Kick-off: weightlifting toy robot

A consumer toy brand has asked us to develop and make a robot for children of five and over, for play on smooth indoor floors. It walks while pressing a pair of dumbbells, and it does push-ups on them. The child may place it in the push-up position by hand. The child chooses off, walking or push-ups with one control on the robot. A tune plays, and eyes, chest and shoulders light up.

Targets:
- 100,000 a year.
- Standing, no more than 300 mm tall and 180 mm wide, to fit the brand's window box.
- No more than 550 g with cells and all dumbbells.
- Three AA cells in series, 4.5 V, each up to 14.5 mm across and 50.5 mm long. Average draw in play 2.7 W.
- At least 35 arm strokes a minute in both modes, and a walking speed of at least 30 mm/s.
- In push-ups the shoulders rise by at least 25 mm, so that it reads as a push-up from across a room.
- Two pairs of dumbbells of different looks. A child swaps them without tools, and they stay in the hands during push-ups.
- Children will hold the arms and legs while it runs, and force the arms by hand. Neither may break it or leave the drive stalled under power.
- It survives a fall of 850 mm onto a hard floor.
- The cells can be reached only with a tool, and the fastener stays with the door. EN 71-1 and EN 62115 apply.

We are a contract moulder of plastic toys. Our moulds open in one line and have no side cores. Assembly is by hand, with screwdrivers and small bench presses.

## Design

**What a push-up asks of a toy**

Without the dumbbells, which stay on the floor, I allow 470 g, or 4.6 N. In a push-up the hands carry about half. Raising that by an estimated 34 mm in half a crank turn takes 2.3 N × 0.034 m / π = 0.025 N m on average. Linkage angles and floor friction raise the peak to an estimated 0.08 N m, or 0.14 N m with joint friction; both are to be tested. The other load case is a child holding a limb.

**One motor for two kinds of exercise**

1. *One motor, reversed to change mode.* A size 130 brushed motor takes about 0.4 A, or 1.8 W. Separate leg and arm motors would need a second gear train and a second driver on the board. Forward, the motor works legs and arms; backward, only the arms.

2. *A one-way catch rests the legs.* It is acetal, moulded over the 4 mm hexagonal crankshaft. A ratchet in the output gear pushes its two straight arms end on, or bends them aside. If one arm takes all the slip torque, it bears 0.25 N m / 7.0 mm = 36 N. It buckles at π² × 2,700 × 0.154 / (0.7 × 11)² = 69 N.

3. *Four spur stages, not a worm.* Wheels of 34, 36, 40 and 48 teeth on 10-tooth pinions give 235:1. The crank turns at 10,500 / 235 = 45 rpm, with 0.7 mN m × 235 × 0.9⁴ = 0.108 N m rated. A worm drive at 40% efficiency would give 0.066 N m, less than push-ups ask. Acetal meets nylon in every mesh. The train zigzags, so its case is only 31.8 mm deep and fits between circuit board and battery bay.

**Limbs that give way when held**

4. *A slip clutch on the third gear.* Sprung 45° face teeth slip at 7 N × 5.4 mm × 1.5 = 0.057 N m, which is 0.25 N m on the crank. The last pinion then bears 23 N, about 23 / (5.6 × 0.5 × 0.22) = 37 MPa. Without the clutch, a stalled motor would put 0.57 N m on the crank and about 85 MPa on those teeth, more than acetal bears.

5. *A click in each shoulder.* A sprung plunger sits in a 12-notch star wheel, so a forced arm turns without turning the gears. The spring alone holds 13.7 N × 7.4 mm = 0.10 N m. Push-ups ask an estimated 0.08 N m of each shoulder. With friction, the click should slip near 0.26 N m.

6. *The electronics end a stall.* The chip stops the motor after 1 s above 0.55 A; a slipping clutch draws about 0.7 A.

**Walking without balancing**

7. *A shuffle, not steps.* A stepping robot must shift its weight over one foot, here 27.5 mm sideways, and that needs another movement. Instead both feet stay down. Eccentrics of 3 mm throw, 22 mm above the hips, rock the legs about 7.8° each way in opposition. Pawls let the foot rollers turn only forward. A crank turn gives 4 × 103 × 3 / 22 = 56 mm, or 42 mm/s.

8. *A link keeps each sole level.* It runs inside the leg, 16 mm behind the hip pin. A foot fixed to the leg would tilt by 7.8° and lift one of its two rollers.

**Arms that press and push up**

9. *Both arms on one shaft.* Push-ups need them in phase. An eccentric of 4 mm throw works a rod and a 7.2 mm lever, which swing the shaft through 69°.

10. *Elbows opened by a link from the torso.* With elbows fixed at 90°, the shoulder-to-grip distance would stay at 70 mm. The link opens them by 87° and lengthens the arm to 98 mm. The post that carries the link also runs in a slot in the arm, whose ends are the stops. A forced arm therefore loads the torso.

11. *Closed fists.* An open hand could lose its dumbbell as it drags on the floor. The 9.6 mm handle passes through a 9.8 mm bore, and one head pulls off a 7.4 mm spigot. Two screws close each head, since the spigot would wedge press-fitted halves apart.

**Cells, leads and shells**

12. *Cells in the back.* In the legs, their leads would flex at the hips at every step, beside the links. Three cells at 14.8 mm pitch need 44.1 mm; the bay has 44.8 mm. The door hooks in at the top, and a captive M2.5 screw turns in a brass insert. The contacts' leaves are stamped at 108°, and a cell 50.3 mm long bends them back to 100°, as the model shows them. Stamped at 100°, they would only just touch it. Each gives way by 1.15 mm and presses with about 1.15 × 2.0 N/mm = 2.3 N. On a cell of 49.2 mm, 0.55 mm shorter at each end, 0.60 × 2.0 = 1.2 N is left.

13. *Leads.* They come soldered to their parts. Those of the battery contacts pass through 4 mm holes in the bay's floor, and only then do their crimped ends click into the plug. Six keyed sockets on the board take the battery, motor, speaker, eyes and shoulders. The shoulder leads follow a groove in each bearing's post and end in a slack loop, because the arm turns about them.

14. *ABS shells with 1.6 mm walls, split along each limb.* ABS is tough in a fall and takes tapping screws. Edges where the mould halves shut on each other lean by 3.5°, so no side cores are needed.

**Making**

- Moulded ABS: shells, armour, knob, door, eye insert, gearbox case, leg links, dumbbells.
- Moulded acetal and nylon: gears, one-way catch, clutch collar, cams, rod, lever, elbow links, shoulder clicks, hubs, bearings, rollers, pawls.
- Moulded polycarbonate: visor and lenses. Moulded TPE: tyres.
- Sawn hexagon bar: crankshaft and shoulder shaft. Headed steel: hip pins. Coiled: springs. Stamped: battery contacts, the two end ones with their leads soldered on. Etched and fitted with its parts: the FR4 board.
- Bought: motor, speaker and small LEDs with their leads soldered on, chest LED, slide switch, sockets and plugs, small pins, 65 tapping screws, door screw with clip and insert.

**Assembly and service**

1. Press motor and gear pins into the gearbox tub, load the gears and the crankshaft, close the cover and press in the hip pins.
2. Press the shoulder LEDs into their lenses. Build feet, legs, arms and dumbbells.
3. Fit rod, arm cam, legs and leg cams to the gearbox, then the shoulder shaft and arms. The works now hold together.
4. Press the LEDs into the eye insert and the speaker into the back of the head. Close the head round visor, eyes and speaker.
5. Fit lens, armour, knob and board to the front shell. Pass the leads of the battery contacts through the floor of the bay in the rear shell, click their ends into the plug and screw all the contacts down. Lay works and head in the front shell, and plug in the leads.
6. Close the back with five screws, then fit cells, door and dumbbells.

For repair, the same five screws open the back. The battery leads are long enough to lift it aside.

**Check against the brief**

- Volume: not shown for 100,000 a year. Every plastic piece is moulded, but cavities, cycle times and assembly hours are still to be worked out.
- Height and width: met, 267 mm and 159 mm over the shoulder pods.
- Mass: open. The estimate of 530 g, of which three alkaline cells take 69 g, leaves only 20 g to the limit of 550 g; to be summed piece by piece before the moulds are cut, and to be weighed.
- Cells: the bay takes the largest size; its length of 54.8 mm gives the leaves 2.15 mm at each end of a 50.5 mm cell. The leaves press with an estimated 2.3 N on a cell 50.3 mm long and 1.2 N on one of 49.2 mm; to be tested.
- 2.7 W: to be tested. Motor and logic take 0.47 A, leaving 0.13 A. The speaker takes 0.25 A, so notes may fill only half the tune.
- 35 strokes a minute: to be tested, above all on worn cells. At 4.5 V and the 0.14 N m peak the motor still turns at about 9,800 rpm, or 42 strokes.
- 30 mm/s: 42 mm/s without slip; to be tested.
- 25 mm rise: estimated at 34 mm; to be tested.
- Dumbbells: two pairs, swapped without tools; the hold of the pull-off heads is to be tested.
- Held and forced limbs: clutch, clicks and cut-out provided; to be tested. With the arm hanging, a vertical push on the fist turns the click with a lever of only about 12 mm, so the elbow link takes much of it. Pushed down, the fist makes the click give way only at 0.26 N m / 12 mm = 22 N; the link then bears 22 × 55 / 6.3 = 192 N, and its 3.6 mm pin on the forearm about 54 MPa, where ABS bears some 45. Pushed up, the arm meets its stop after 1° and the click cannot give way at all: missed as drawn. The elbow needs a click of its own, which gives way both ways before link or pins fail; its size and room are to be worked out.
- Fall, EN 71-1 and EN 62115: to be tested.
- Tool-only access and captive screw: met.
- Straight-pull moulds: met. Assembly with screwdrivers and presses alone: met; it needs no glue and no solder. Screws close the dumbbells, flats in lens and eye insert grip the small LEDs, six small ribs grip the speaker's rim, and leads come soldered to their parts. Whether screws and press fits hold is to be tested in the fall.
- Control, tune and lights: provided; the board's circuit and the chip's program are to be tested.

Trade-offs I accept: push-up peaks exceed the motor's rated torque. The child must tip the robot down and stand it up again. Its dumbbells will slide on the floor, by an estimated 15 mm a stroke. Play in the leg links lets the body pitch by about 1°. While a dumbbell's loose head is off, its handle's halves are held only at the other end: 10 N on one half of the spigot opens them there by an estimated 1 mm, at 24 MPa. One point I don't accept yet: the plunger's guide walls see an estimated 28 MPa when a shoulder slips. How many slips ABS bears at that stress must be settled before release; if too few, the walls must be thicker.

**Weak elbow pins**

The model that follows has no click in the elbow yet. This holds up its release.

design.py (build123d, millimetres) builds the pieces and their assembly, and ends with product, the parts list, where each made piece names the folder of its shop programs. Its other words: bodies: what moves as one, the first standing still; joins: how the copies of a body hold; joints: a tree, each at 0 in the pose drawn; flexible: thin and springy; stops: copies that meet at the end of a range; loops: pins that close a linkage; couples: gears, screws, belts and cables; followers: pushed along until they touch; rolls: how it runs on the floor; springs: their two ends; cables: drawn only; order: each copy with the way it comes from, and how far; show: about six seconds of the product at work; along: threaded on before the wire is fixed; beside: lies by the product; bends: pressed aside as the other moves; yearly: how many are made in a year; spec: the ratings, loads, sizes and flows of such a product; drives: what moves each axis; tools: tool points with their payload. Part 1 of 4:

FILE: design.py
"""Weightlifting toy robot: on one motor and three AA cells it walks, presses its dumbbells and, tipped onto them, does push-ups.

The robot faces -y and its left side is at +x. A shell is drawn as it lies in its mould: an outline (u, v) on
its seam and a height h above it. Head and torso shells have u = x, limb shells u = y; v is z in all of them.
"""

import functools
import math
from dataclasses import dataclass, field

from build123d import *


# ---------------------------------------------------------------- mouldings and screws
WALL = 1.6
RIB = 1.2
LEAN = math.tan(math.radians(1))  # draft
BORE_LEAN = math.tan(math.radians(0.6))  # draft in wells and seats
SHUT_LEAN = math.tan(math.radians(3.5))  # draft of an opening's edge, beside which the mould's halves shut on each other
EDGE_R, ROOM_R, ROOT_R = 0.3, 1.1, WALL / 2  # the least radius of a corner, outside and in a room; the radius where two walls meet
COVE = [(1.2, -0.2), (0.5, 0.2), (0.1, 0.6), (-0.2, 1.3)]  # out from a boss, and up from the face that it stands on
PLAY = 0.2  # between mouldings that move
TIGHT, GRIP, LEAD_IN = 0.06, 2.9, 0.5  # a press fit's interference, and its length without draft in a shell; a bore's chamfer
SLOT_SPARE = 0.2  # a slot lets its pin or peg stray by so much each way
DEEP = 42  # past the top of every shell
SCREW_D, SCREW_LONG, SCREW_SHORT = 2.3, 8, 6  # pan-head tapping screws
SCREW_HEAD_D, SCREW_HEAD_H = 4.4, 1.9
PILOT_D, CLEAR_D, BOSS_D, WELL_D, POST_D = 1.9, 2.5, 4.8, 5, 7.2  # core hole, clearance hole, boss, well for the head, its post
WALL_BOSS_D, BORE_DEPTH = 6.6, 15  # a boss that joins a side wall; the deepest cored hole
SPIGOT, WELL_FLOOR = 1, 2.4  # a boss enters the well's post by 1; the screw's head bears 2.4 above the seam

# ---------------------------------------------------------------- axes
SHOULDER_X, SHOULDER_Z = 55.2, 205.5  # the arms' seam and axis
ELBOW_X, UPPER_ARM, FOREARM = 58.4, 43, 55
ELBOW_Z = SHOULDER_Z - UPPER_ARM
LEG_X, HIP_Z, ANKLE_Z = 27.5, 127, 24  # the legs' seam and axes
HIP_Y, LINK_Y = -7, 9  # the leg's pins and its link's stand either side of the weight
CRANK_Z, LEG_THROW, ARM_THROW = 149, 3, 4
LEVER, LEVER_DROP = 7.2, 52  # the shoulder lever points forward, and down at the foot of its stroke
SHOULDER_RANGE = (-1, 72)  # between its stops; the crank swings it by 69
POST_R, ELBOW_CRANK, LINK_DROP = 10.5, 8.6, 45  # the elbow link's pins lie behind and below shoulder and elbow

# ---------------------------------------------------------------- head
HELMET_R, HELMET_LOW, HELMET_HIGH, CHIN_Z = 23.2, 234.5, 242, 214.2  # two half balls and a barrel between their centres
HELMET_PANEL, PANEL_SLOPE = [(0, 246), (14, 246), (14, 270), (0, 270)], [(0, -30), (30, -3.2), (30, 3.2), (0, 30)]
HELMET_GROOVE = [(13.3, 248.8), (14, 248.8), (14, 263), (13.3, 263)]
CREST, CREST_H = ([(0, 263.2), (3.3, 263.2), (3.1, 258), (5.9, 258), (5.9, 270), (0, 270)], [(0, 258), (5.9, 258), (5.9, 270), (0, 270)]), 1.9
BROW_BAND = [(0, 233), (19, 235.5), (21, 237.2), (21, 245), (0, 247)]
BROW_PEAK = [(0, 237.6), (7, 237.9), (14, 239.2), (21.2, 241.7), (21.2, 242.7), (18.5, 245.6), (13, 248.6), (0, 250.5)]
BROW_PROFILE, BROW_AHEAD = [(0, 236), (23.9, 236), (23.1, 246.7), (18, 251.5), (0, 251.5)], 1.6  # radius, z
CHEEK = [(216.9, -1), (218, 5.2), (220, 9.6), (223.5, 11.6), (227, 12.3), (232.5, 10.3), (242, 10.2), (245.5, 9.3), (248.5, 7.6), (250.9, 4.7),
         (251.1, -1)]  # z, h
MASK, MASK_AHEAD = [(0, 215.6), (9, 216.4), (14, 220), (16.6, 230), (0, 231)], 1.9
MOUTH = [(0, 217.7), (3.5, 219.7), (3, 220.6), (0, 218.9)]
VISOR = [(0, 228.6), (6.3, 226), (12.5, 227), (17.7, 229.1), (19.3, 233.1), (19.1, 237.1), (10, 235.4), (0, 234.8)]
VISOR_BEVEL = [(17, 229.6), (19.2, 228.4), (20.6, 233), (20.6, 237.5), (18, 236.6)]  # at each end of the window
EAR_Z, EAR = 240.7, [(0, 16), (10.3, 16), (9.9, 23), (8.6, 24.5), (4.5, 25.4), (3.9, 26.5), (0, 26.7)]  # radius, x
EAR_ROOM = [(0, 15), (8.6, 15), (8.3, 22.3), (7, 23.3), (0, 24.3)]
EAR_RIBS = (-4.5, -2.3, -0.1, 2.1)  # above the ear's centre
EYE_X, EYE_Z, EYE_H = 9.6, 232.1, 11.2  # the LEDs' flanges lie 11.2 ahead of the seam
VISOR_BASE, INSERT_BASE = 10, 9  # where these end toward the seam
EYE_SCREWS, EYE_SEAT = [(-6, 243.5), (6, 243.5)], 14
HEAD_SCREWS = [(-12.5, 221.8), (12.5, 221.8), (0, 258.6)]
SPEAKER_Z, SPEAKER_SEAT, GRILLE_D, GRILLE_RINGS = 240, 13.5, 2.4, ((0, 1), (4.2, 6), (8.4, 12))

# ---------------------------------------------------------------- torso
TRUNK = [  # z, half width, depth in front, depth behind
    (129, 31.2, 24.3, 21), (134.5, 31.6, 25, 21.5), (145.5, 29.6, 25.3, 21.5), (149.5, 27.8, 23.8, 20.3), (160, 28, 24.3, 20),
    (174, 30.5, 26, 20), (185, 34, 26.5, 20), (203, 34, 26, 20), (209.5, 31, 22.5, 18), (213, 27, 15.5, 14)]
TRUNK_FULL = 0.55  # how square its section is
WAIST_STRAP = [(16.6, 149.9), (23, 149.9), (23, 159.8), (16.6, 159.8)]
WAIST_PIPE = ((24.2, 27.3, 148.4, 161.4, 14.7), (23.9, 27.55, 155.4, 156.8, 15.3))  # and its ring: from x, to x, from z, to z, h
FLANK = [(0, 148.5), (16, 148.5), (21, 153.3), (28.3, 153.3), (31.6, 156.5), (33.8, 163), (33.8, 207), (25, 212), (0, 212)]
FLANK_H, PACK_H = 6, 34.4
GROIN = [(0, 100.4), (3, 101.6), (8.5, 108), (11.2, 108.4), (11.9, 121), (11.9, 126.8), (16.5, 130), (20.9, 148.6), (0, 148.6)]
GROIN_CROWN = ([(98, 7), (103, 18), (109, 24.5), (122, 30), (152, 30)], [(98, 5), (104, 14), (111, 19.5), (124, 23.5), (152, 23.5)])
GROIN_R = 75  # a crown is a side profile (z, h), swept across in an arc
GROIN_BANDS = [[(0, 140.3), (9.1, 140.3), (11.9, 149.5), (0, 149.5)], [(0, 136.3), (7.8, 136.3), (8.9, 139.6), (0, 139.6)],
               [(0, 132.7), (6.7, 132.7), (7.6, 135.6), (0, 135.6)], [(0, 126.7), (6.6, 132), (0, 132)]]
GROIN_STEP = [(15.4, 139), (22, 139), (17, 126), (13, 107), (9.8, 107), (10.8, 125)]
GROIN_FIELD = [(0, 109.8), (1.9, 109.8), (2.9, 123.3), (0, 123.3)]
GROIN_DOTS = [(120.5, 4), (116, 3.5), (112, 2.9)]  # z, diameter
HIP_PLATE, HIP_PLATE_H = [(24, 151.6), (34.4, 151.6), (35.4, 141.5), (39.2, 127.3), (32.5, 125.7), (32.3, 135.9), (24, 135.9)], 9
HIP_RIM, HIP_RIM_H = [(26, 153.2), (36.8, 153.2), (37.8, 141), (33, 140), (26, 140)], 3.5
LEG_WAY, LEG_WAY_H = [(8.6, 122.4), (32.1, 122.4), (32.1, 135.4), (8.6, 135.4)], 18
REAR_WAY, REAR_WAY_RISE = (18.6, 32.1, 127.2, 134.8), 0.14  # from x, to x, from z, to z; it rises toward the back
BELT_EDGE = [(17.4, 124.5), (30, 124.5), (30, 133.9), (24.6, 133.9), (17.4, 131.4)]
TOWER = [(16, 196), (16, 214), (17.6, 217.9), (21.3, 219.5), (25.4, 228), (36.4, 227.4), (39.3, 220), (39.3, 187.5),
         (37.4, 182.3), (32, 177), (22, 177)]
TOWER_CROWN, TOWER_R = [(175, 13), (188, 21), (208, 22.3), (216, 18.5), (223.7, 12.5), (230, 2.5)], 400
STRAP, STRAP_CROWN = [(29.7, 203), (36.6, 203), (36.6, 217.7), (29.7, 217.7)], [(200, 24), (209, 24), (219, 20)]
PIPE = [(204, 17, 23.6, 26.2), (210, 21.3, 27.3, 23.2), (215.3, 23.9, 29.3, 19.6)]  # z, from x, to x, height
PIPE_COLLAR = [(213.4, 22.2, 29.8, 22.3), (215.4, 22.7, 30.2, 21.2), (217.4, 24.2, 29.8, 19.2)]  # at the pipe's upper end
TOWER_RIB, TOWER_RIB_H = [(16.5, 207), (18.1, 207), (19.2, 217), (17.6, 217)], 1
TOWER_FIELD = [(23.6, 219.2), (26.6, 226), (35.2, 225.6), (37.4, 219.2)]
COLLAR, COLLAR_CROWN = [(0, 205), (6.8, 205), (6.8, 213.6), (0, 213.6)], [(204, 27), (209, 24.8), (214, 17.5)]
COLLAR_SLOT = [(2.8, 209.8), (5, 209.8), (5, 214.5), (2.8, 214.5)]
NECK_D, NECK_Z = 25.6, (211.8, 214)
NECK, NECK_H = [(0, 211.1), (8, 211.1), (8, 212.5), (5.5, 212.5), (5.5, 216), (0, 216)], 6  # the torso traps its flange
NECK_WAY = (7.4, 4.2)  # width and half depth of the wire way
PANEL, PANEL_H = [(0, 141.1), (4.3, 141.1), (7, 143), (7, 157.8), (0, 157.8)], 32.5  # round the slider
KNOB_Z, KNOB_D, KNOB_TRAVEL, KNOB_TOP = 147.8, 7, 4, 34.5
KNOB_SPARE = 0.4  # the slot outlasts the switch's travel at each end
KNOB_WAY, KNOB_WAY_H = [(0, 136.5), (6.4, 136.5), (6.4, 162.3), (0, 162.3)], 28.6
TORSO_SCREWS = [(-30.5, 220), (30.5, 220), (-24.8, 141), (24.8, 141), (0, 110.5)]
ARMOUR_SCREWS, ARMOUR_SEAT = [(-15.2, 195), (15.2, 195), (-11.5, 166), (11.5, 166)], 28.2
PAD_T = 1.4  # under the heads of the armour's and the eye insert's screws
PLUG_WINDOW = [(17.8, 162.7), (24.4, 162.7), (25, 190.8), (17.8, 190.8)]
WIRE_FORK, WIRE_SLOT = (23, 195), (3.2, 6.5, 2.5)  # where it stands; its slot's width and depth, and its tips' height

# ---------------------------------------------------------------- chest armour and lenses
ARMOUR_BASE, ARMOUR_R = 15, 70
BREAST = [(0, 158.1), (7.3, 158.1), (7.3, 154.2), (11.3, 156), (15.2, 160.3), (19.3, 171.6), (22, 179), (25.8, 199), (22, 203),
          (16.5, 206.6), (0, 208.4)]
BREAST_TOP = [(0, 158.2), (7.4, 158.2), (7.4, 155), (10, 156.8), (13.2, 161), (17, 172), (19.5, 179.4), (23.2, 196.5), (20, 197.6),
              (15.5, 199.2), (0, 201.6)]
BREAST_CROWN = [(152, 32), (165, 37), (183, 38.5), (210, 36.6)]
SHIELD, SHIELD_H = [(0, 158.7), (6.2, 158.7), (7.3, 159.4), (14.2, 172.6), (16.2, 182), (12.8, 192), (5.4, 196.6), (0, 196.6)], 0.8
SLASH, SCOOP = [(18.3, 195), (20.6, 192.7), (15.3, 187.3), (13.3, 189.9)], [(0, 157.5), (6, 157.5), (4.2, 165), (0, 165)]
THROAT = [(0, 204.6), (3.9, 204.6), (6.7, 208.3), (0, 208.3)]
PEC = [(14, 170), (18, 171.3), (27.5, 176), (34.3, 180.3), (37.4, 182.6), (38.8, 188), (38.7, 195), (36, 205), (29.3, 208.3),
       (21.5, 202.3), (14, 200)]
PEC_CROWN = [(168, 34.5), (190, 36.6), (211, 35.6)]
PEC_FACETS = [((24.4, 198.6, 31.8), (36, 204.6, 26), (29.3, 208.3, 24.6)), ((21, 180, 32.6), (18, 171.3, 28.5), (35.5, 185.5, 26.4))]
VENT = [(31.6, 197.4), (33.5, 191.2), (26.5, 183.2), (23.9, 186), (24.3, 193.3)]
VENT_ISLAND = [(30.2, 193.4), (30.4, 191.2), (26, 185.8), (25.3, 187), (25.6, 191.4)]
RIB_PLATE = [(8, 160.3), (14, 160.3), (26.5, 160.9), (31.6, 174), (33.5, 183), (8, 183)]
RIB_CROWN, RIB_R = [(158, 29.6), (185, 32.5)], 55
RIB_OVAL = [(17.4, 162.8), (24.4, 162.8), (27.5, 177), (20, 177)]  # a raised field on each rib plate
CHEST_LENS_Z, CHEST_LENS_D, CHEST_LENS_SEAT = 181.5, 22.2, 34.3
REFLECTOR_H = 26.7
BEZEL_D, BEZEL_H, BEZEL_DROP, BEZEL_LINES = 29.4, 39.7, 2.2, 12  # the dished ring round the chest lens
SHOULDER_LENS_D, SHOULDER_LENS_SEAT, SHOULDER_LENS_TILT = 14, 15.9, 6
CHEST_DOME, SHOULDER_DOME = (1.3, 2.8, 1), (1.6, 1.9, 0.9)  # height of the rim, rise of the dome, height of the back
LENS_FLANGE, FACET = 1.2, 2.4  # flange width; pitch of the facets
LENS_LUG, LENS_KEY, LED_SOCKET = (4.4, 1.4), 2, 4.5  # they keep the lenses from turning, and hold an LED
GATE_SINK = 0.6  # a gate's stub lies so far below a face that seats or runs

# ---------------------------------------------------------------- battery bay
CELL_D, CELL_L, CELL_PITCH, CELL_Z, CELL_H = 14.3, 50.3, 14.8, 184, 26.6  # AA cells
BAY_HALF, BAY_FLOOR, CRADLE_X = (27.4, 22.4), 17, 6.5  # half length, half height; floor; the cradles stand clear of the door's catches
DOOR_TONGUES, TONGUE = (-13, 13), (6, 2.8, 1.3)  # width, length, thickness
DOOR_SCREW, DOOR_THREAD, DOOR_GROOVE = (0, 156), (2.5, 3), (1.9, 6)  # a captive M2.5 screw: thread and its length, groove and its place
DOOR_HEAD, CLIP, INSERT = (5, 2.1), (4.5, 0.5), (3.5, 4)  # its head, its DIN 6799 clip and its brass insert: diameters and heights
INSERT_H, DOOR_SLIDE = PACK_H + WALL - DOOR_GROOVE[1] - PLAY, TONGUE[1] - PLAY
STRIP, LEAF_W, LEAF_R, LEAF_BEND, LEAF_TAIL_BEND, LEAF_TAIL = 0.2, 6, 1.2, 100, 45, 2.6
LEAF_FREE_BEND = 108  # as stamped; a cell bends the leaf back to LEAF_BEND
CONTACT_SCREW_X, CONTACT_EYE_X = 20.5, 15.5

# ---------------------------------------------------------------- upper arm, about the shoulder; pairs are (outer, inner)
BALL = ([(19.4, -0.5), (17.6, 9), (12, 16.3), (0, 20.4)], [(19.4, -0.5), (18.5, 8), (16.3, 15.4)])  # radius, h
LENS_RING = [(0, 11), (13, 11), (12.3, 15.2), (9.5, 19.3), (0, 19)]  # radius, place along the lens's axis
# radius, place from the lens's seat
LENS_SOCKET = [(0, -4.2), (6.6, -4.2), (6.6, -1.5), (8.35, -1.25), (8.35, 0.05), (7.2, 0.25), (7.2, 1.7), (8.9, 3.6), (8.9, 6), (0, 6)]
POD = [(13, 10.5, -6.8, 6.8), (21.5, 8.5, -6.6, 5.6), (23.4, 6.5, -6.5, 3.8)]  # h, half length, from z, to z
POD_HOOD = [(16, 10.7, 0.3, 7.2), (21.5, 9.2, 0.4, 6.2), (23.4, 8.2, 0.5, 4.6), (24.5, 6.8, 0.6, 2.4)]
POD_SILL = [(16, 10.7, -7.2, -4.5), (24.4, 8, -7, -4.7)]
BALL_CAP = (23, 0.7)  # diameter and rise of the disc round the pod
DELTOID, DELTOID_H = [(-12.5, -6), (12.5, -6), (11.5, -23), (9.5, -27.6), (-9.5, -27.6), (-11.5, -23)], (16.6, 13.2)
DELTOID_RIBS = (-11, -13.2, -15.4, -17.6, -19.8, -22)  # z
ARMPIT, ARMPIT_H = [(-13, -3), (13, -3), (12.5, -13), (7, -18), (-7, -18), (-12.5, -13)], 15.2
TONGUE_R, SHANK_H = 8, (13.2, 4.4)  # the elbow's tongue, which the forearm's cheeks hold
SHANK_WINDOW, SHANK_WINDOW_H = [(-9, -34), (-4.6, -34), (-4.6, -28.6), (-9, -28.6)], 2
ARM_SCREWS = [(0, 13), (0, -31.5)]
HUB_D, HUB_FLANGE_D, HUB_SLEEVE_D, HUB_HOLE_D, HUB_HOLE_R = 13.4, 16, 6.6, 2.2, 4.4
HUB_SLOTS, STAR_PEGS = 6, 3
HUB_X, HUB_GRIP = (27, 34.2, 35.7, 45.9), 6  # sleeve, flange, journal, end; the length of its press fit
BEARING, BEARING_X = (8.5, 12), (35.9, 37.4, 39.6)  # its neck ahead of and behind the axis; flange, neck, face
SEAT_R = 2.8  # the corners of the bearing's seat in the torso
POST, POST_HALF, WIRE_GROOVE = (8.5, 13.4), 16, (2.2, 1.1)  # the bearing's post: radii, half angle, groove
ELBOW_LINK_X, ELBOW_LINK_W, ELBOW_EYE_D, ELBOW_LINK_PIN_D = (52.6, 55), 3.4, 6.4, 3.6
LINK_COVER, LINK_KEEPER = [(0, -8), (14.2, -8), (13, -31.2), (0, -31.2)], -19  # behind the shank; the z of a rib in it
STAR_R, STAR_H, STAR_WEB, STAR_CLICKS = 8, 4.2, 1.4, 12
CLICK_DEPTH, NOSE_R, PLUNGER, CLICK_WAY = 1.3, 1, (4.2, 4, 8.5), 4.5
CLICK_MOUTH, BRACE_T, BRACE_L, BRACE_DROP = 10, 1, 12, 40  # the way's braces slope down past the bearing's post
NOSE_AT = STAR_R - CLICK_DEPTH + NOSE_R * math.sqrt(2)
SPRING_D, SPRING_WIRE, SPRING_COILS, SPRING_FITTED, SPRING_FREE = 4.2, 0.6, 6, 8.5, 11.5
SPRING_SEAT = NOSE_AT + PLUNGER[2] + SPRING_FITTED
ELBOW_PIN_D = 6.6

# ---------------------------------------------------------------- forearm and fist, about the elbow
CHEEK_R, CHEEK_H = 11.3, (13, 9.4)
RIM_END = 6  # behind the tongue the cheek's rim ends on a blunt face
ELBOW_CAP = ([(0, 6), (8, 6), (7.7, 13.8), (0, 14)], [(0, 4), (8, 4), (7.7, 11.1), (0, 11.3)])
GAUNTLET_DOME, GAUNTLET_DOME_Y = [(0, 5), (7.6, 5), (7.2, 15.4), (5, 18.6), (0, 19.3)], -29  # on the outer side
# y, from z, to z, h
GAUNTLET = [(-38, -9, 9, (10.6, 8.4)), (-29, -10.8, 10.8, (13.2, 9.7)), (-17, -11.9, 12.3, (15.3, 10)), (-6, -11.5, 11.4, (14.6, 8.8))]
GAUNTLET_BUMP = [(-37, 4, 9.4, 2), (-32, 4, 11.6, 3.8), (-25, 4, 12.9, 4), (-20, 4, 12.4, 2.4)]
GAUNTLET_PANEL = [(-33, -4), (-33, 3.5), (-14, 6), (-12, -1), (-17, -6.5)]  # the forearm's plates
CUFFS = (-11.5, -15)  # y
WRIST, WRIST_H = [(-48, -6.8), (-33, -7.2), (-33, 7.2), (-48, 6.8)], (8, 7)
FIST, FIST_H = (-66.5, -43.5, 9.8), 9.6  # front, back, half height
FINGERS, FINGER_GROOVE, FINGER_FULL = 4, 0.5, 1
KNUCKLES, KNUCKLES_H = [(-65.3, -9.2), (-57, -9.2), (-57, 9.2), (-65.3, 9.2)], 10  # the frame at the fingers' roots
HAND_BACK = [(9, 10, 8.8), (12.2, 8.3, 6.5), (13.6, 5, 3)]  # h, half length, half height
THUMB, THUMB_H = [(-51.5, 0.3), (-44.5, -1), (-44.5, 9), (-51.5, 9)], 10.8
FOREARM_SCREWS = [(-30, 0), (-44.3, 0)]

# ---------------------------------------------------------------- dumbbells
HANDLE_D, HANDLE_L, BELL_WALL = 9.6, 22, 1.4  # hollow, in two halves
PLATES = [(33, 13.4), (27.8, 18.1), (22.9, 22.6), (18.2, 26.8)]  # diameter, place
PLATE_R, STUB_D, STUB_END = 2.1, 7.7, 31.6
HEX_AF, HEX_HEAD, HEX_DOMES = 30.5, (11.5, 32.3), (48, 40)  # across flats; where a head begins and ends, and the radii of these faces
BELL_SCREWS = (4.2, 21), (4.2, 22)  # the well in half a plate head and in half a hex head; its boss stands opposite
BELL_SPIGOT_D, BELL_SPIGOT_L = 7.4, 6.5  # one head pulls off it, so that the handle goes through a fist
HEX_STANDS, HEX_LIES = (98.3, -1, -30), (104.6, -34.5, 9.3)  # x, y, turn

# ---------------------------------------------------------------- leg; rows are z, front y, back y, (outer, inner)
LEG_NECK, LEG_NECK_H = [(-13, 116), (15.8, 116), (15.8, 133.2), (-13, 133.2)], (3.3, 14.4)
THIGH = [(84.8, -17.6, 16, (12.6, 14.7)), (96, -19, 17.5, (14.1, 15.1)), (110, -19, 17.5, (13.9, 15.1)), (122.8, -17.4, 16.4, (11.3, 15.1))]
KNEE, KNEE_H = [(-11.2, 60), (13, 60), (13, 90), (-11.2, 90)], (7.2, 8.1)
KNEE_RIBS = ((79.2, 2.6), (71.9, 3.2))  # z, height
KNEE_CHEEK, KNEE_CHEEK_H = [(-7.5, 74), (8, 74), (8, 90), (-7.5, 90)], (9.8, 11.9)
CALF = [(55.3, -4, 20, (17.4, 16.6)), (65, -6.5, 22, (19.7, 17.9)), (75, -5.5, 21, (18, 17)), (87, -3, 15.6, (11, 14.1))]
CALF_PLATE = [(1.5, 62.5), (14, 62.5), (13, 80), (2, 80)]  # on the outer side
SHIN = [(4, -27, 29, (25.4, 22.8)), (15, -28.4, 30.4, (29.2, 26.3)), (30, -25.3, 28, (26.4, 24.7)), (44, -20, 24, (22.1, 20.7)),
        (57, -13, 18.6, (17.1, 14.2)), (67, -8.5, 15, (10, 8.8))]
SHIN_PLATE, SHIN_PLATE_H = [(-2, 17), (20.3, 17.5), (19, 30), (16, 42.5), (12.4, 52), (-2, 52.4)], 1.4  # h, z
SHIN_BORDER = [(-2, 16.6), (21.9, 17), (20.6, 30), (17.6, 42.8), (13.9, 53.4), (-2, 53.8)]
HEM_BAND, HEM_BADGE = [(-2, 16), (19.6, 16.5), (18.4, 32.8), (-2, 33.3)], [(-2, 28.1), (4, 28.3), (4, 31.7), (-2, 31.9)]
SHIN_RIDGE = [(-12, 18), (-10, 17), (-3.5, 54), (-5.5, 54)]
HEM = [(-40, 25), (-25.5, 25.8), (-21, 22.5), (-15.5, 15.4), (-9, 9.3), (11, 9.3), (18, 15.3), (24, 22.3), (40, 23), (40, -2), (-40, -2)]
KNEE_PAD = [(46, -22, 0, 11.4), (57, -19.8, 0, 11.1), (64, -18, 0, 10), (67.6, -17, -2, 7.4), (69.4, -15.5, -5, 3)]
FIN = ([(9, 3, 17, 14, 57), (30.8, 8.5, 16.2, 26.6, 33.8), (32.6, 10, 14.8, 28.6, 30.8)],  # h, from y, to y, from z, to z
       [(9, 0, 14, 42, 61), (17.6, 2.5, 11.5, 46, 53.5), (18.8, 3.5, 10.5, 47.5, 50.5)])
FIN_STEP = [(9, 2.4, 17.6, 13.3, 57.9), (28.2, 7.2, 16.9, 24.4, 37.4)]  # the outer fin is thicker up to a step near its tip
KNEE_CREASE = [(6.2, 55.4), (12.5, 62), (12.5, 52), (8, 53.6)]  # h, z
CALF_CREASE = [(-0.5, 81.6), (9, 82.6), (9, 83.8), (-0.5, 82.8)]
LEG_SCREWS = [(-10, 102), (-16.5, 27.5), (16, 66), (19, 33)]  # the last two
FORK, FORK_H = [(0, 131), (10.4, 131), (10.4, 153), (5.5, 161.6), (0, 161.6)], (10.8, 13.4)
LEG_CAM_D, FORK_RIM_H, FORK_RIM = 12.8, 8.4, 2.4  # a rim round the fork's slot stiffens it
PIN_D, PIN_PLAY, PIN_POINT, HIP_PIN_L, LINK_PIN_L = 4, 0.15, 1, 57.4, 14  # the pins of hip and link
ANKLE_PIN_D, ANKLE_PIN_L, HIP_BOSS_D, HIP_BOSS_X = 3, 24, 6.6, 12.2
HIP_LAND = 3  # the hip's bore is straight so far from the seam, where it carries the weight
LINK_SHORT = 0.1  # the link is so much shorter than the leg, so that the body stands upright once the pins' play is taken up
LINK_T, LINK_W, LINK_EYE_D, LINK_FUNNEL, LINK_GUIDES = 3.4, 6, 8, 0.7, (45, 73, 97, 114)

# ---------------------------------------------------------------- foot
SOLE = 0.6  # above the floor
HEEL = 40
FOOT_CORE, FOOT_CORE_H = [(-42.3, SOLE), (HEEL, SOLE), (HEEL, 10), (HEEL - 3.5, 17.6), (0, 17.6), (-30, 15), (-40.4, 15)], 11.7
FOOT_SIDE = ([(-44, 0.9), (HEEL - 0.5, 0.9), (HEEL - 0.5, 9), (HEEL - 5, 14.6), (-42, 14.4)],
             [(-34.5, 1.4), (HEEL - 6, 1.4), (HEEL - 6, 8), (HEEL - 10, 13.4), (-33, 13.6)])
FOOT_SIDE_H = (20.6, 18.8)  # the feet's facets
FOOT_WING = [(2.4, -37.5, -11.5, 16.9, -33.4, -19.6), (12, -37, -12, 16.6, -33, -20), (20.3, -33, -14, 16.2, -30, -21),
             (23, -30.5, -15.5, 13.5, -28, -22), (25.6, -28, -18, 3.8, -27.6, -19)]
WING_IN = 2.4  # the inner wing is so much narrower
INSTEP, INSTEP_H = [(-35.3, 8), (-4, 8), (-4, 19.8), (-34, 21.2)], 8.6
INSTEP_BAND, INSTEP_BAND_H = [(-33.5, 9), (-5, 9), (-5, 18.8), (-25, 19.4), (-32, 16.5)], (15.2, 12.5)
ANKLE, ANKLE_H = [(-10.5, 10), (15.9, 10), (15.9, 29.3), (-10.5, 29.3)], 7
FOOT_SCREWS = [(-35.3, 5.3), (-5, 5.3), (HEEL - 4.8, 5.3)]  # the last two
ROLLER_Y, TYRE_D, TYRE_W, ROLLER_D, ROLLER_L = (-25, 23), 11, 10, 8, 13.6
RATCHET_R, RATCHET_DEPTH, RATCHET_TEETH, RATCHET_W = 4.8, 0.8, 10, 3
TYRE_GRIP = 0.3  # the tyre is stretched on by so much a side
PAWL_AT, PAWL_HUB_D, AXLE_D, AXLE_L = (7.2, 6.3), 4.1, 2, 20

# ---------------------------------------------------------------- gearbox
MODULE, PINION, WHEELS, SHIFT, BACKLASH = 0.5, 10, (34, 36, 40, 48), 0.3, 0.1  # teeth: each pinion, the four wheels
TRAIN_TURNS = (-12, 45, -38, 10)  # each line of centres from upright, toward the back
WHEEL_X = ((-6.5, -4.9), (-4.6, -2.9), (-2.1, 0.1), (1.6, 7.2))  # each wheel's faces
PINION_TOOTH, WHEEL_TOOTH, PRESSURE_ANGLE = (0.9, 1.3), (1.1, 1.15), 20  # addendum and dedendum, in modules
GEAR_HUB_D, GEAR_HUB_X, GEAR_PIN_D, GEAR_PIN_L, GEAR_PIN_X = 3.9, 7.2, 2, 20, -11.2  # pressed home in the tub; the cover shuts them in
HUB_GROOVE = 1.4  # its width, across the ends of a compound gear's hub
CLUTCH_R, CLUTCH_TEETH, CLUTCH_DEPTH = (4.6, 6.2), 12, 0.5  # face teeth with 45 degree flanks, between third wheel and pinion
CLUTCH_HUB_D, CLUTCH_SEAT_D, COLLAR_D, COLLAR_X = 4.2, 3.8, 5.8, (-8.3, -6.4)
CLUTCH_SPRING_D, CLUTCH_COILS, CLUTCH_FREE, CLUTCH_SLIP = 5.5, 2.5, 5.4, 0.25  # 7 N on the teeth's tips: it slips at 0.25 N m on the crank
CASE = [(-11.5, 121.3), (13.6, 121.3), (15.2, 140), (15.2, 181), (12.6, 186), (12.6, 198), (8.5, 201.9), (-11, 201.9), (-14.9, 198),
        (-14.9, 179), (-16.6, 175.5), (-16.6, 158.5), (-14.5, 154), (-14.5, 141), (-11.5, 136)]
CASE_H, CASE_WALL, LUG_D = 10, 1.5, 8.6  # two lugs carry the shoulder shaft until the torso does
CASE_SCREWS = [(10.4, 136), (-12.2, 160.3), (-10.6, 187), (8.3, 196.2)]
MOTOR_X, MOTOR_COLLAR = -8.3, 9  # the motor's face; the depth of the collar round it
CRANKSHAFT_AF, CRANKSHAFT_L, SHOULDER_SHAFT_AF, SHOULDER_SHAFT_L = 4, 46, 4, 78.6
SHAFT_EDGE = 0.3  # tumbling breaks the shafts' ends and rounds their corners by so much
SLEEVE_D, SLEEVE_COLLAR_D, JOURNAL_D, DRIVE_AF = 6.2, 7.5, 10.4, 8.6
FREEWHEEL_R, FREEWHEEL_DEPTH, FREEWHEEL_TEETH, FREEWHEEL_X = 9.9, 0.6, 12, (1.8, 5.6)  # the legs' one-way drive
CATCH_T, CATCH_L, CATCH_SLANT, CATCH_PRESS = 0.8, 11, 43, 0.1  # a catch is drawn so far into the ratchet that it presses on
ROD_X, ARM_CAM_D, ROD_W, WRIST_PIN_D = (10.4, 12.7), 20, 5, 4  # the rod from the arms' cam to the shoulder lever
ROD_RIB = (18, 7, 1.6, 2.4)  # how far it keeps from the big and the small end, width, height
LEG_CAM_X, LEG_CAM_FLANGE, LEVER_X, LEVER_GRIP, SHAFT_FIT = 14, (16, 1.4), (12.9, 15.9), 8, 0.06

# ---------------------------------------------------------------- board
BOARD = [(-13.5, 137.5), (13.5, 137.5), (13.5, 162.9), (23.6, 162.9), (23.6, 190.4), (17, 190.4), (17, 192.6), (-13.5, 192.6),
         (-13.5, 176.6), (-23.6, 176.6), (-23.6, 162.9), (-13.5, 162.9)]
BOARD_H, BOARD_T, BOARD_HOLE_D = 17.4, 1.2, 2.7
BOARD_SCREWS = [(-10, 141), (10, 141), (13.4, 189)]
SOCKETS = {"motor": (-21, 173.2), "right shoulder": (-21, 166.2), "battery": (21, 166.2), "speaker": (21, 173.2), "eyes": (21, 180.2),
           "left shoulder": (21, 187.2)}
SOCKET, SOCKET_PITCH, PLUG_H = (4.5, 5.9, 6), 2, 8  # JST PH, two ways
SWITCH_PIN_D, SWITCH_LEG_D, LED_PIN_D, SOCKET_PIN_D = 0.9, 1.5, 0.9, 0.75  # their holes
SMALL_LED, CHEST_LED = (3, 5.2), (5, 8.6)  # diameter, height
LEAD_PITCH, LEAD_W, LEAD_L, WIRE_D = 2.54, 0.5, 4, 0.9
LEAD_PROUD = 1.5  # the chest LED's solder joints, behind the board

# ---------------------------------------------------------------- bought units
MOTOR_D, MOTOR_FLATS, MOTOR_L, MOTOR_CAP = 20.1, 15.1, 25, 5  # size FA-130
MOTOR_SHAFT_D, MOTOR_SHAFT_L, MOTOR_BOSS_D, MOTOR_BOSS_H, MOTOR_REAR_BOSS = 2, 9.4, 6.1, 1.6, (10, 2.3)
MOTOR_TABS, MOTOR_TAB_AT = 2, 3.5  # the tags stand out of the end cap's flat
SWITCH, SWITCH_LEVER, SWITCH_PINS, SWITCH_LEGS = (10.6, 4.4, 4.5), (2, 1.5, 4), (-3, -1, 1, 3), (-5.1, 5.1)  # slide switch SP3T
SPEAKER_D = 28  # outside diameter
SPEAKER_H = 5  # depth over all
SPEAKER_RIM = 2  # width of the gasket on the rim
SPEAKER_RIM_H = 0.6  # gasket thickness
SPEAKER_TRAY = 2.6  # basket depth, rim to floor
SPEAKER_FLOOR = 22  # diameter of the basket's floor
SPEAKER_CUP = 13.5  # magnet cup diameter
SPEAKER_VENT = 2.2  # vents in the floor

# ================================================================ outlines and bodies


def polar(r, degrees, about=(0, 0)):
    return about[0] + r * math.cos(math.radians(degrees)), about[1] + r * math.sin(math.radians(degrees))


def both(half):
    """A symmetric outline from its right half."""
    return [*half, *((-u, v) for u, v in reversed(half) if u)]


def square(u0, u1, v0, v1):
    return [(u0, v0), (u1, v0), (u1, v1), (u0, v1)]


def turned(points, degrees):
    return [polar(math.hypot(u, v), math.degrees(math.atan2(v, u)) + degrees) for u, v in points]


def hexagon(across_flats):
    return [polar(across_flats / math.sqrt(3), 60 * k) for k in range(6)]


def outline(points, h=0.0, inset=0.0, r=0.0, least=EDGE_R):
    """A closed wire at height h, moved in by inset; its corners are rounded by r, and keep the least radius as they move in."""
    area = sum(a[0] * b[1] - b[0] * a[1] for a, b in zip(points, [*points[1:], points[0]]))
    points = [Vector(u, v, h) for u, v in (points if area > 0 else points[::-1])]
    ways = [((p - points[k - 1]).normalized(), (points[(k + 1) % len(points)] - p).normalized()) for k, p in enumerate(points)]
    corners = [(p + Vector(-(a + b).Y, (a + b).X) * (inset / (1 + a.dot(b))), a, b)
               for p, (a, b) in zip(points, ways) if a.dot(b) < 1 - 1e-9]
    if not r:
        return Wire.make_polygon([p for p, _, _ in corners])
    arcs = []
    for k, (p, a, b) in enumerate(corners):
        half = math.acos(a.dot(b)) / 2
        room = 0.45 * min((p - corners[k - 1][0]).length, (p - corners[(k + 1) % len(corners)][0]).length)
        run = min(max(r - math.copysign(1, a.cross(b).Z) * inset, least) * math.tan(half), room)
        arcs.append((p - a * run, p + (b - a).normalized() * run * math.tan(half / 2), p + b * run))
    return Wire([edge for k, arc in enumerate(arcs) for edge in (Edge.make_line(arcs[k - 1][2], arc[0]), Edge.make_three_point_arc(*arc))])


def prism(points, h0, h1, inset=0.0, r=0.0, lean=LEAN, true_at=0.0, bevel=0.0, least=EDGE_R):
    """An outline raised from h0 to h1 with draft; it has its sizes at the height true_at."""
    levels = [(h0, 0), (h1 - bevel, 0), (h1, bevel)] if bevel else [(h0, 0), (h1, 0)]
    return Solid.make_loft([outline(points, h, inset + more + lean * (h - true_at), r, least) for h, more in levels], ruled=True)


def block(levels, wall=0.0, r=0.0, least=EDGE_R):
    """A faceted block through outlines (h, points); with wall, the room in it."""
    top = levels[-1][0] - wall
    wires = [outline(points, h, 1.15 * wall, r, least) for h, points in levels]
    return above(Solid.make_loft(wires, ruled=True), top, Keep.BOTTOM) if wall else Solid.make_loft(wires, ruled=True)


def opening(corners, h0, h1, wall_side, lean=LEAN):
    """A square notch with its sizes at h1. The side that lies along a wall has that wall's draft; the mould shuts off on the others."""
    low, right, high, left = ((lean if k == wall_side else SHUT_LEAN) * (h1 - h0) for k in range(4))
    (u0, v0), _, (u1, v1), _ = corners
    return block([(h0, square(u0 - left, u1 + right, v0 - low, v1 + high)), (h1, corners)])


def pin(at, d, h0, h1, lean=0.0):
    """A round pin, d across at h0; it narrows upward by lean."""
    base = Plane((*at, h0))
    return Solid.make_cone(d / 2, d / 2 - lean * (h1 - h0), h1 - h0, base) if lean else Solid.make_cylinder(d / 2, h1 - h0, base)


def bore(at, d, mouth, floor):
    """A cored hole, d across at its mouth, with draft toward its floor."""
    return pin(at, d + 6 * BORE_LEAN, mouth - 3, floor, BORE_LEAN)


def press_seat(at, d, h0, h1):
    """An octagon for a steel pin or an LED: its flats grip and give way, where a round hole would split its boss."""
    corner = (d - TIGHT) / 2 / math.cos(math.radians(22.5))
    return prism([polar(corner, 22.5 + 45 * k, at) for k in range(8)], h0, h1, lean=0)


def lead_in(at, d, mouth, way=1, size=LEAD_IN):
    """The chamfer at the mouth of a bore that runs up (way 1) or down (way -1) from there."""
    return Solid.make_cone(d / 2 + size + 0.1, d / 2 - 0.1, size + 0.2, Plane((*at, mouth - 0.1 * way), z_dir=(0, 0, way)))


def sector(radii, angles, h0, h1, lean=BORE_LEAN):
    """A piece of a ring round the origin; it has its sizes at h0."""
    def ring(h):
        less, (first, last) = lean * (h - h0), angles
        inner, outer = ([(*polar(r, a), h) for a in (first + math.degrees(less / r), (first + last) / 2, last - math.degrees(less / r))]
                        for r in (radii[0] + less, radii[1] - less))
        return Wire([Edge.make_three_point_arc(*outer), Edge.make_line(outer[-1], inner[-1]),
                     Edge.make_three_point_arc(*inner[::-1]), Edge.make_line(inner[0], outer[0])])
    return Solid.make_loft([ring(h0), ring(h1)], ruled=True)


def above(solid, h=0.0, keep=Keep.TOP):
    return solid.split(Plane.XY.offset(h), keep)


def shut_off(notch, at, way):
    """Ends a notch outside the wall, on a leaning face that looks that way (u, v)."""
    return notch.split(Plane(at, z_dir=(*way, SHUT_LEAN)), Keep.BOTTOM)


def common(solid, *others):
    for other in others:
        solid = Compound((solid & other).solids())
    return solid


def eased(room, mouth=0.0):
    """Rounds the sharp edges of a room, in which its walls meet, but for those at its mouth."""
    room, normals = room.solid(), {}
    for face in room.faces():
        for edge in face.edges():
            normals.setdefault(edge, []).append(face.normal_at(edge @ 0.5))
    return room.fillet(ROOT_R, [edge for edge, sides in normals.items()
                                if abs(edge.center().Z - mouth) > 0.4 and sides[0].get_angle(sides[-1]) > 45])


def rooted(boss, floor, within):
    """The radius round the foot of a boss on a flat floor, as far as that floor reaches."""
    box = boss.bounding_box()
    stand = prism(square(box.min.X - 3, box.max.X + 3, box.min.Y - 3, box.max.Y + 3), box.min.Z - 1, floor, lean=0).fuse(boss)
    foot = stand.faces().filter_by(Plane.XY).filter_by_position(Axis.Z, floor - 0.01, floor + 0.01)[0].inner_wires().edges()
    return common(stand.fillet(ROOT_R, foot), within)


def pair(solid):
    return [solid, solid.mirror(Plane.YZ)]


def spun(profile, r=0.0, inset=0.0):
    """A profile (radius, place) turned about the v axis, with its own seam underneath."""
    face = Face(outline(both(profile), inset=inset, r=r)).split(Plane.YZ)
    return Solid.revolve(face.rotate(Axis.Y, 90), 360, Axis.Y)


def upright(solid):
    """Stands a body that was turned about v on the h axis."""
    return solid.rotate(Axis.X, 90)


def crown(profile, radius, grow=0.0, r=0.0):
    """All under a side profile (v, h) that is swept across u in an arc of that radius."""
    points = [(profile[0][0], -8), *profile, (profile[-1][0], -8)]
    face = Plane.YZ * Face(outline(points, inset=-grow, r=r))
    axis, half = Axis((0, 0, max(h for _, h in profile) - radius), (0, 1, 0)), min(80, math.degrees(100 / radius))
    return Solid.revolve(face.rotate(axis, -half), 2 * half, axis)

def arch(v, u0, u1, top, full, base, tilt):
    """A section across v: one smooth curve from u0 over top to u1; full 0 is an ellipse, 1 nearly square."""
    mid, half, rise = (u0 + u1) / 2, (u1 - u0) / 2, top - base
    side = [(half, 0), (half - 1.3 * LEAN * rise, rise * (0.8 + 0.267 * full)),
            (half * (0.4 + 0.7 * full) - LEAN * rise, rise * (1.2 - 0.133 * full))]
    poles = [Vector(mid + u, v + tilt * (base + h), base + h) for u, h in (*side, *((-u, h) for u, h in reversed(side)))]
    return Wire([Edge.make_bezier(*poles), Edge.make_line(poles[-1], poles[0])])


def body(rows, full, wall=0.0, ruled=False, tilts=(1.5 * LEAN, -1.5 * LEAN)):
    """Half a sculpted body through rows (v, u0, u1, h), flat on the seam; with wall, the room in it."""
    wires, last = [], len(rows) - 1
    for k, (v, u0, u1, h) in enumerate(rows):
        a, b = rows[max(k - 1, 0)], rows[min(k + 1, last)]
        w0, w1, wh = (wall * math.hypot(1, (b[i] - a[i]) / (b[0] - a[0])) for i in (1, 2, 3))
        end = {0: 1, last: -1}.get(k, 0)
        wires.append(arch(v + end * wall, u0 + w0, u1 - w1, h - wh, full, -0.6, {1: tilts[0], -1: tilts[1], 0: 0}[end]))
    return above(Solid.make_loft(wires, ruled), -0.3 if wall > 0 else 0)


def of_side(rows, side):
    return [(*row[:3], row[3][side]) for row in rows]


def recess(points, floor, true_at, r=0.0):
    """What is sunk into a curved face inside an outline, down to the body floor."""
    return prism(points, max(true_at - 14, 0.5), DEEP, r=r, lean=-LEAN, true_at=true_at).cut(floor)


def relief(points, face, true_at, r=0.0):
    """What stands on a curved face inside an outline, up to the body face."""
    return common(prism(points, 0, DEEP, r=r, true_at=true_at), face)


def emboss(points, face, rise, r=0.5, slope=0.8):
    """A relief with sloping edges on the curved top of face(0), up to face(rise); with a negative rise, a recess."""
    def spots(inset):
        return [[edge @ t for t in (0, 0.5, 1)] for edge in outline(points, inset=inset, r=r).edges()]

    def ring(inset, heights):
        curves = [[p + (0, 0, h) for p, h in zip(*edge)] for edge in zip(spots(inset), heights)]
        return Wire([Edge.make_bezier(a, 2 * m - (a + b) / 2, b) for a, m, b in curves])

    def top(solid, more):
        return [[more + max(hit.Z for hit, _ in solid.find_intersection_points(Axis(p, (0, 0, 1)))) for p in edge] for edge in spots(0)]

    end, way = face(rise), math.copysign(1, rise)
    (inset0, low), (inset1, high) = [(-0.2 * slope, top(face(0), -0.2 * way)), ((abs(rise) + 0.2) * slope, top(end, 0.2 * way))][::int(way)]
    h0, h1 = min(map(min, low)) - 1, max(map(max, high)) + 4
    walls = Solid.make_loft([ring(inset0 - 0.1 * way, [[h0] * 3] * len(low)), ring(inset0, low), ring(inset1, high),
                             ring(inset1 + 0.1 * way, [[h1] * 3] * len(low))], ruled=True)
    return common(walls, end) if rise > 0 else walls.cut(end)


def cove(at, d, face):
    """The blend round the foot of a boss on a curved face; it runs out inside both."""
    def ring(out, rise, level=False):
        places = [polar(d / 2 + out, angle, at) for angle in range(0, 360, 15)]
        tops = [max(hit.Z for hit, _ in face.find_intersection_points(Axis((*place, 0), (0, 0, 1)))) for place in places]
        heights = [sum(tops) / len(tops)] * len(tops) if level else tops
        return Wire([Edge.make_spline([(*place, h + rise) for place, h in zip(places, heights)], periodic=True)])

    return Solid.make_loft([ring(COVE[0][0], -2, True), *(ring(*step) for step in COVE), ring(COVE[-1][0], 3, True)], ruled=True)


@dataclass
class Form:
    """The features of a moulded shell that lies on its seam."""

    skin: list = field(default_factory=list)  # outer bodies and reliefs
    dents: list = field(default_factory=list)  # wells, windows and grooves, open to the outside
    room: list = field(default_factory=list)  # what is hollowed out from the seam
    ribs: list = field(default_factory=list)  # ribs and bosses that stand in the room
    notches: list = field(default_factory=list)  # openings and bores, open toward the seam
    pegs: list = field(default_factory=list)  # what stands past the seam

    def tube(self, at, outer, inner, h0=-2.0, step=None, deep=BORE_DEPTH):
        """A boss from the wall down to h0; above the height step its bore narrows, as a stop for a pin."""
        mouth = max(h0, 0)
        bores = [bore(at, inner, mouth, step), bore(at, 0.7 * inner, step, step + deep)] if step else [bore(at, inner, mouth, mouth + deep)]
        self.ribs.append(pin(at, outer, h0, DEEP, -BORE_LEAN).cut(*bores))

    def screws(self, places, wells, boss=BOSS_D, deep=BORE_DEPTH):
        """One shell has the wells for the heads, the other the bosses, whose spigots locate it."""
        for at in places:
            if wells:
                self.ribs.append(pin(at, POST_D, -2, DEEP, -BORE_LEAN).cut(pin(at, BOSS_D + PLAY, -3, SPIGOT)))
                self.dents.append(pin(at, WELL_D, WELL_FLOOR, DEEP, -BORE_LEAN).fuse(pin(at, CLEAR_D, SPIGOT - 0.3, WELL_FLOOR)))
            else:
                self.tube(at, boss, PILOT_D, deep=deep)
                self.pegs.append(pin(at, BOSS_D - 0.5, -SPIGOT, 0, -0.25).cut(bore(at, PILOT_D, 0, 1)))

    def rib(self, points, h0=-2.0, r=0.0):
        self.ribs.append(prism(points, h0, DEEP, r=r, lean=-BORE_LEAN, true_at=h0))

    def hollow(self):
        with BuildPart() as hollow:
            add(self.room)
            add(self.ribs, mode=Mode.SUBTRACT)
            add(self.notches)
        return hollow.part


@functools.cache
def moulding(form_of, *which):
    """A shell, feature by feature: its skin, less its dents and its hollow, with its pegs."""
    form = form_of(*which)
    hollow = form.hollow()
    with BuildPart() as shell:
        add(form.skin)
        add(form.dents, mode=Mode.SUBTRACT)
        add(hollow, mode=Mode.SUBTRACT)
        add(form.pegs)
    return shell.part


def opposite(shell):
    """The same shell on the other side of the seam."""
    with BuildPart() as mirrored:
        mirror(shell, Plane.XY)
    return mirrored.part


FRONT, REAR = OUTER, INNER = 0, 1

# ================================================================ head


@functools.cache
def helmet(grow=0.0, ahead=0.0):
    r = HELMET_R + grow
    low, high = Vector(0, HELMET_LOW), Vector(0, HELMET_HIGH)
    slant = r / math.sqrt(2)
    profile = Wire([Edge.make_three_point_arc(low + (0, -r), low + (slant, -slant), low + (r, 0)),
                    Edge.make_line(low + (r, 0), high + (r, 0)),
                    Edge.make_three_point_arc(high + (r, 0), high + (slant, slant), high + (0, r)),
                    Edge.make_line(high + (0, r), low + (0, -r))])
    return Solid.revolve(Face(profile).rotate(Axis.Y, 90), 360, Axis.Y).translate((0, 0, ahead - 0.5))


def ear(profile):
    return above(spun(profile, r=0.5).rotate(Axis.Z, -90).translate((0, EAR_Z, -0.3)))


@functools.cache
def head_form(side):
    """The helmet with crest, cheeks and ear pods; the front has brow, mask and window, the rear the speaker."""
    form = Form()
    chin = square(-30, 30, CHIN_Z, 280)
    panel = common(helmet(0.45), spun(PANEL_SLOPE).rotate(Axis.Z, -90).translate((0, HELMET_HIGH, -0.5)))
    form.skin += [relief(chin, helmet(), 0), relief(both(HELMET_PANEL), panel, 10), relief(both(CREST[side]), helmet(CREST_H), 10, r=0.6)]
    form.dents += pair(prism(HELMET_GROOVE, 0, DEEP, lean=-BORE_LEAN, true_at=6).cut(helmet(-0.3)))
    cheeks = Solid.extrude(Plane.YZ.offset(-DEEP) * Face(outline(CHEEK)), (2 * DEEP, 0, 0))
    form.skin += [above(common(cheeks, helmet(0.5))), *pair(ear(EAR))]
    form.room += [common(prism(chin, -0.3, DEEP, WALL), helmet(-WALL)), *pair(ear(EAR_ROOM))]
    form.skin.append(prism(both(NECK), 0, NECK_H, r=0.4))
    form.notches.append(prism(square(-NECK_WAY[0] / 2, NECK_WAY[0] / 2, NECK[0][1] - 2, CHIN_Z + 4), -1, NECK_WAY[1], r=1, lean=SHUT_LEAN))
    form.screws(HEAD_SCREWS, wells=side == REAR)
    if side == FRONT:
        brow = spun(BROW_PROFILE, r=0.8).translate((0, 0, BROW_AHEAD))
        form.skin += [relief(both(BROW_BAND), helmet(0.8), 15), relief(both(BROW_PEAK), brow, 18, r=12),
                      relief(both(MASK), helmet(-0.9, MASK_AHEAD), 15, r=5)]
        form.dents += [prism(both(VISOR), 4, DEEP, r=0.8, lean=-LEAN, true_at=18),
                       *pair(recess(VISOR_BEVEL, helmet(-0.4), 10)),
                       emboss(both(MOUTH), lambda rise: helmet(rise - 0.9, MASK_AHEAD), -0.35, 0.3, 0.4)]
        form.dents += [rib for v in EAR_RIBS
                       for rib in pair(recess(square(23.4, 27, EAR_Z + v - 0.35, EAR_Z + v + 0.35), pin((24, EAR_Z - 1), 20, 0, 7), 8))]
        for at in EYE_SCREWS:
            form.tube(at, BOSS_D, PILOT_D, EYE_SEAT)
    else:
        at = (0, SPEAKER_Z)  # the speaker's seat, its rim and its grille
        seat = [pin(at, SPEAKER_D + PLAY, 0, SPEAKER_SEAT), pin(at, SPEAKER_D - 2 * SPEAKER_RIM + 0.6, 0, DEEP, LEAN)]
        form.ribs.append(pin(at, SPEAKER_D + 2.6, SPEAKER_SEAT - 1.5, DEEP, -LEAN).cut(*seat))
        form.ribs += [pin(polar(SPEAKER_D / 2 - TIGHT / 2 + 0.6, 60 * k, at), 1.2, SPEAKER_SEAT - 1.5, DEEP, -BORE_LEAN)
                      for k in range(6)]  # they grip the speaker's rim
        form.dents += [pin(polar(r, 360 / count * k, at), GRILLE_D, 17, 30) for r, count in GRILLE_RINGS for k in range(count)]
    return form


def make_head_front():
    return moulding(head_form, FRONT)


def make_head_rear():
    return opposite(moulding(head_form, REAR))


@functools.cache
def visor_form():
    """A pane that fills the window, with a flange behind the brow and the mask."""
    flange = [(0, 224.6), (9, 224.6), (17, 227.6), (17, 238.4), (0, 236.8)]
    return Form(skin=[common(prism(both(VISOR), VISOR_BASE, DEEP, 0.3, 0.8, true_at=18), helmet(-0.5)),
                      common(prism(both(flange), VISOR_BASE, DEEP, r=1, true_at=18), helmet(-WALL - 0.05))],
                notches=[helmet(-2.9)])


def make_visor():
    return moulding(visor_form)


@functools.cache
def eye_insert_form():
    """A grey mask behind the visor with two dished LED sockets; it holds the visor in."""
    face = both([(0, 225.2), (9, 225.2), (16.4, 228), (16.4, 238), (0, 238)])
    form = Form(skin=[common(prism(face, INSERT_BASE, DEEP, r=1, true_at=18), helmet(-2.95))], room=[helmet(-4.5)])
    tab = square(EYE_SCREWS[0][0] - 3, EYE_SCREWS[1][0] + 3, 236.6, EYE_SCREWS[0][1] + 3)
    form.skin.append(prism(tab, EYE_SEAT - PAD_T, EYE_SEAT, r=1, true_at=EYE_SEAT))
    form.ribs.append(prism(square(tab[0][0] - 0.3, tab[1][0] + 0.3, 236.8, 265), EYE_SEAT - PAD_T, DEEP, lean=-SHUT_LEAN, true_at=EYE_SEAT))
    form.notches.append(prism(square(tab[0][0] - 1, tab[1][0] + 1, 239, tab[2][1] + 1), 0, EYE_SEAT - PAD_T))
    form.dents += [pin(at, CLEAR_D, EYE_SEAT - 2, EYE_SEAT + 1) for at in EYE_SCREWS]
    for x in (-EYE_X, EYE_X):
        form.ribs.append(pin((x, EYE_Z), 5.6, EYE_H + 1, DEEP, -0.3))
        form.dents += [pin((x, EYE_Z), 4.2, EYE_H + 2.6, 24, -0.3), press_seat((x, EYE_Z), SMALL_LED[0], EYE_H + 0.5, EYE_H + 2.6)]
    form.dents += pair(recess(square(0.7, 2.2, 226.5, 234), helmet(-3.45), 20))
    return form


def make_eye_insert():
    return moulding(eye_insert_form)


# ================================================================ torso


@functools.cache
def trunk(side, wall=0.0):
    return body([(z, -half, half, depths[side]) for z, half, *depths in TRUNK], TRUNK_FULL, wall, ruled=True)


@functools.cache
def groin_crown(side, grow=0.0):
    return crown(GROIN_CROWN[side], GROIN_R, grow, r=14)


@functools.cache
def torso_bodies(side, wall):
    """Trunk, flanks, groin, hip plates and shoulder towers; with wall, the rooms in them."""
    base, least, bevel = *((-0.3, ROOM_R) if wall else (0, EDGE_R)), 2 - 0.5 * wall
    bodies = [trunk(side, wall), common(prism(both(GROIN), base, DEEP, wall, r=0.8, least=least), groin_crown(side, -wall)),
              common(prism(TOWER, base, DEEP, wall, r=1.2, least=least), crown(TOWER_CROWN, TOWER_R, -wall, r=3))]
    middle, groin, tower = map(eased, bodies) if wall else bodies
    return [middle, prism(both(FLANK), base, (FLANK_H, PACK_H)[side] - wall, wall, r=3, bevel=bevel), groin,
            *pair(prism(HIP_PLATE, base, HIP_PLATE_H - wall, wall, r=0.8, bevel=0 if wall else 0.6)), *pair(tower)]


def pipe(rows):
    return Solid.make_loft([arch(z, u0, u1, h, 0, h - 4.2, tilt)
                            for (z, u0, u1, h), tilt in zip(rows, (LEAN, *[0] * (len(rows) - 2), -LEAN))])


def slot(at, d, length, h0, h1, lean=0.0):
    """A slot with round ends that runs from at toward +v."""
    def ring(h):
        r, (u, v) = d / 2 - lean * (h - h0), at
        return Wire([Edge.make_three_point_arc((u - r, v, h), (u, v - r, h), (u + r, v, h)),
                     Edge.make_line((u + r, v, h), (u + r, v + length, h)),
                     Edge.make_three_point_arc((u + r, v + length, h), (u, v + length + r, h), (u - r, v + length, h)),
                     Edge.make_line((u - r, v + length, h), (u - r, v, h))])
    return Solid.make_loft([ring(h0), ring(h1)], ruled=True)


def level_slot(at, d, h0, h1, lean=0.0):
    """A hole that lets its pin stray along u."""
    return slot((0, -SLOT_SPARE), d, 2 * SLOT_SPARE, h0, h1, lean).rotate(Axis.Z, 90).translate((*at, 0))
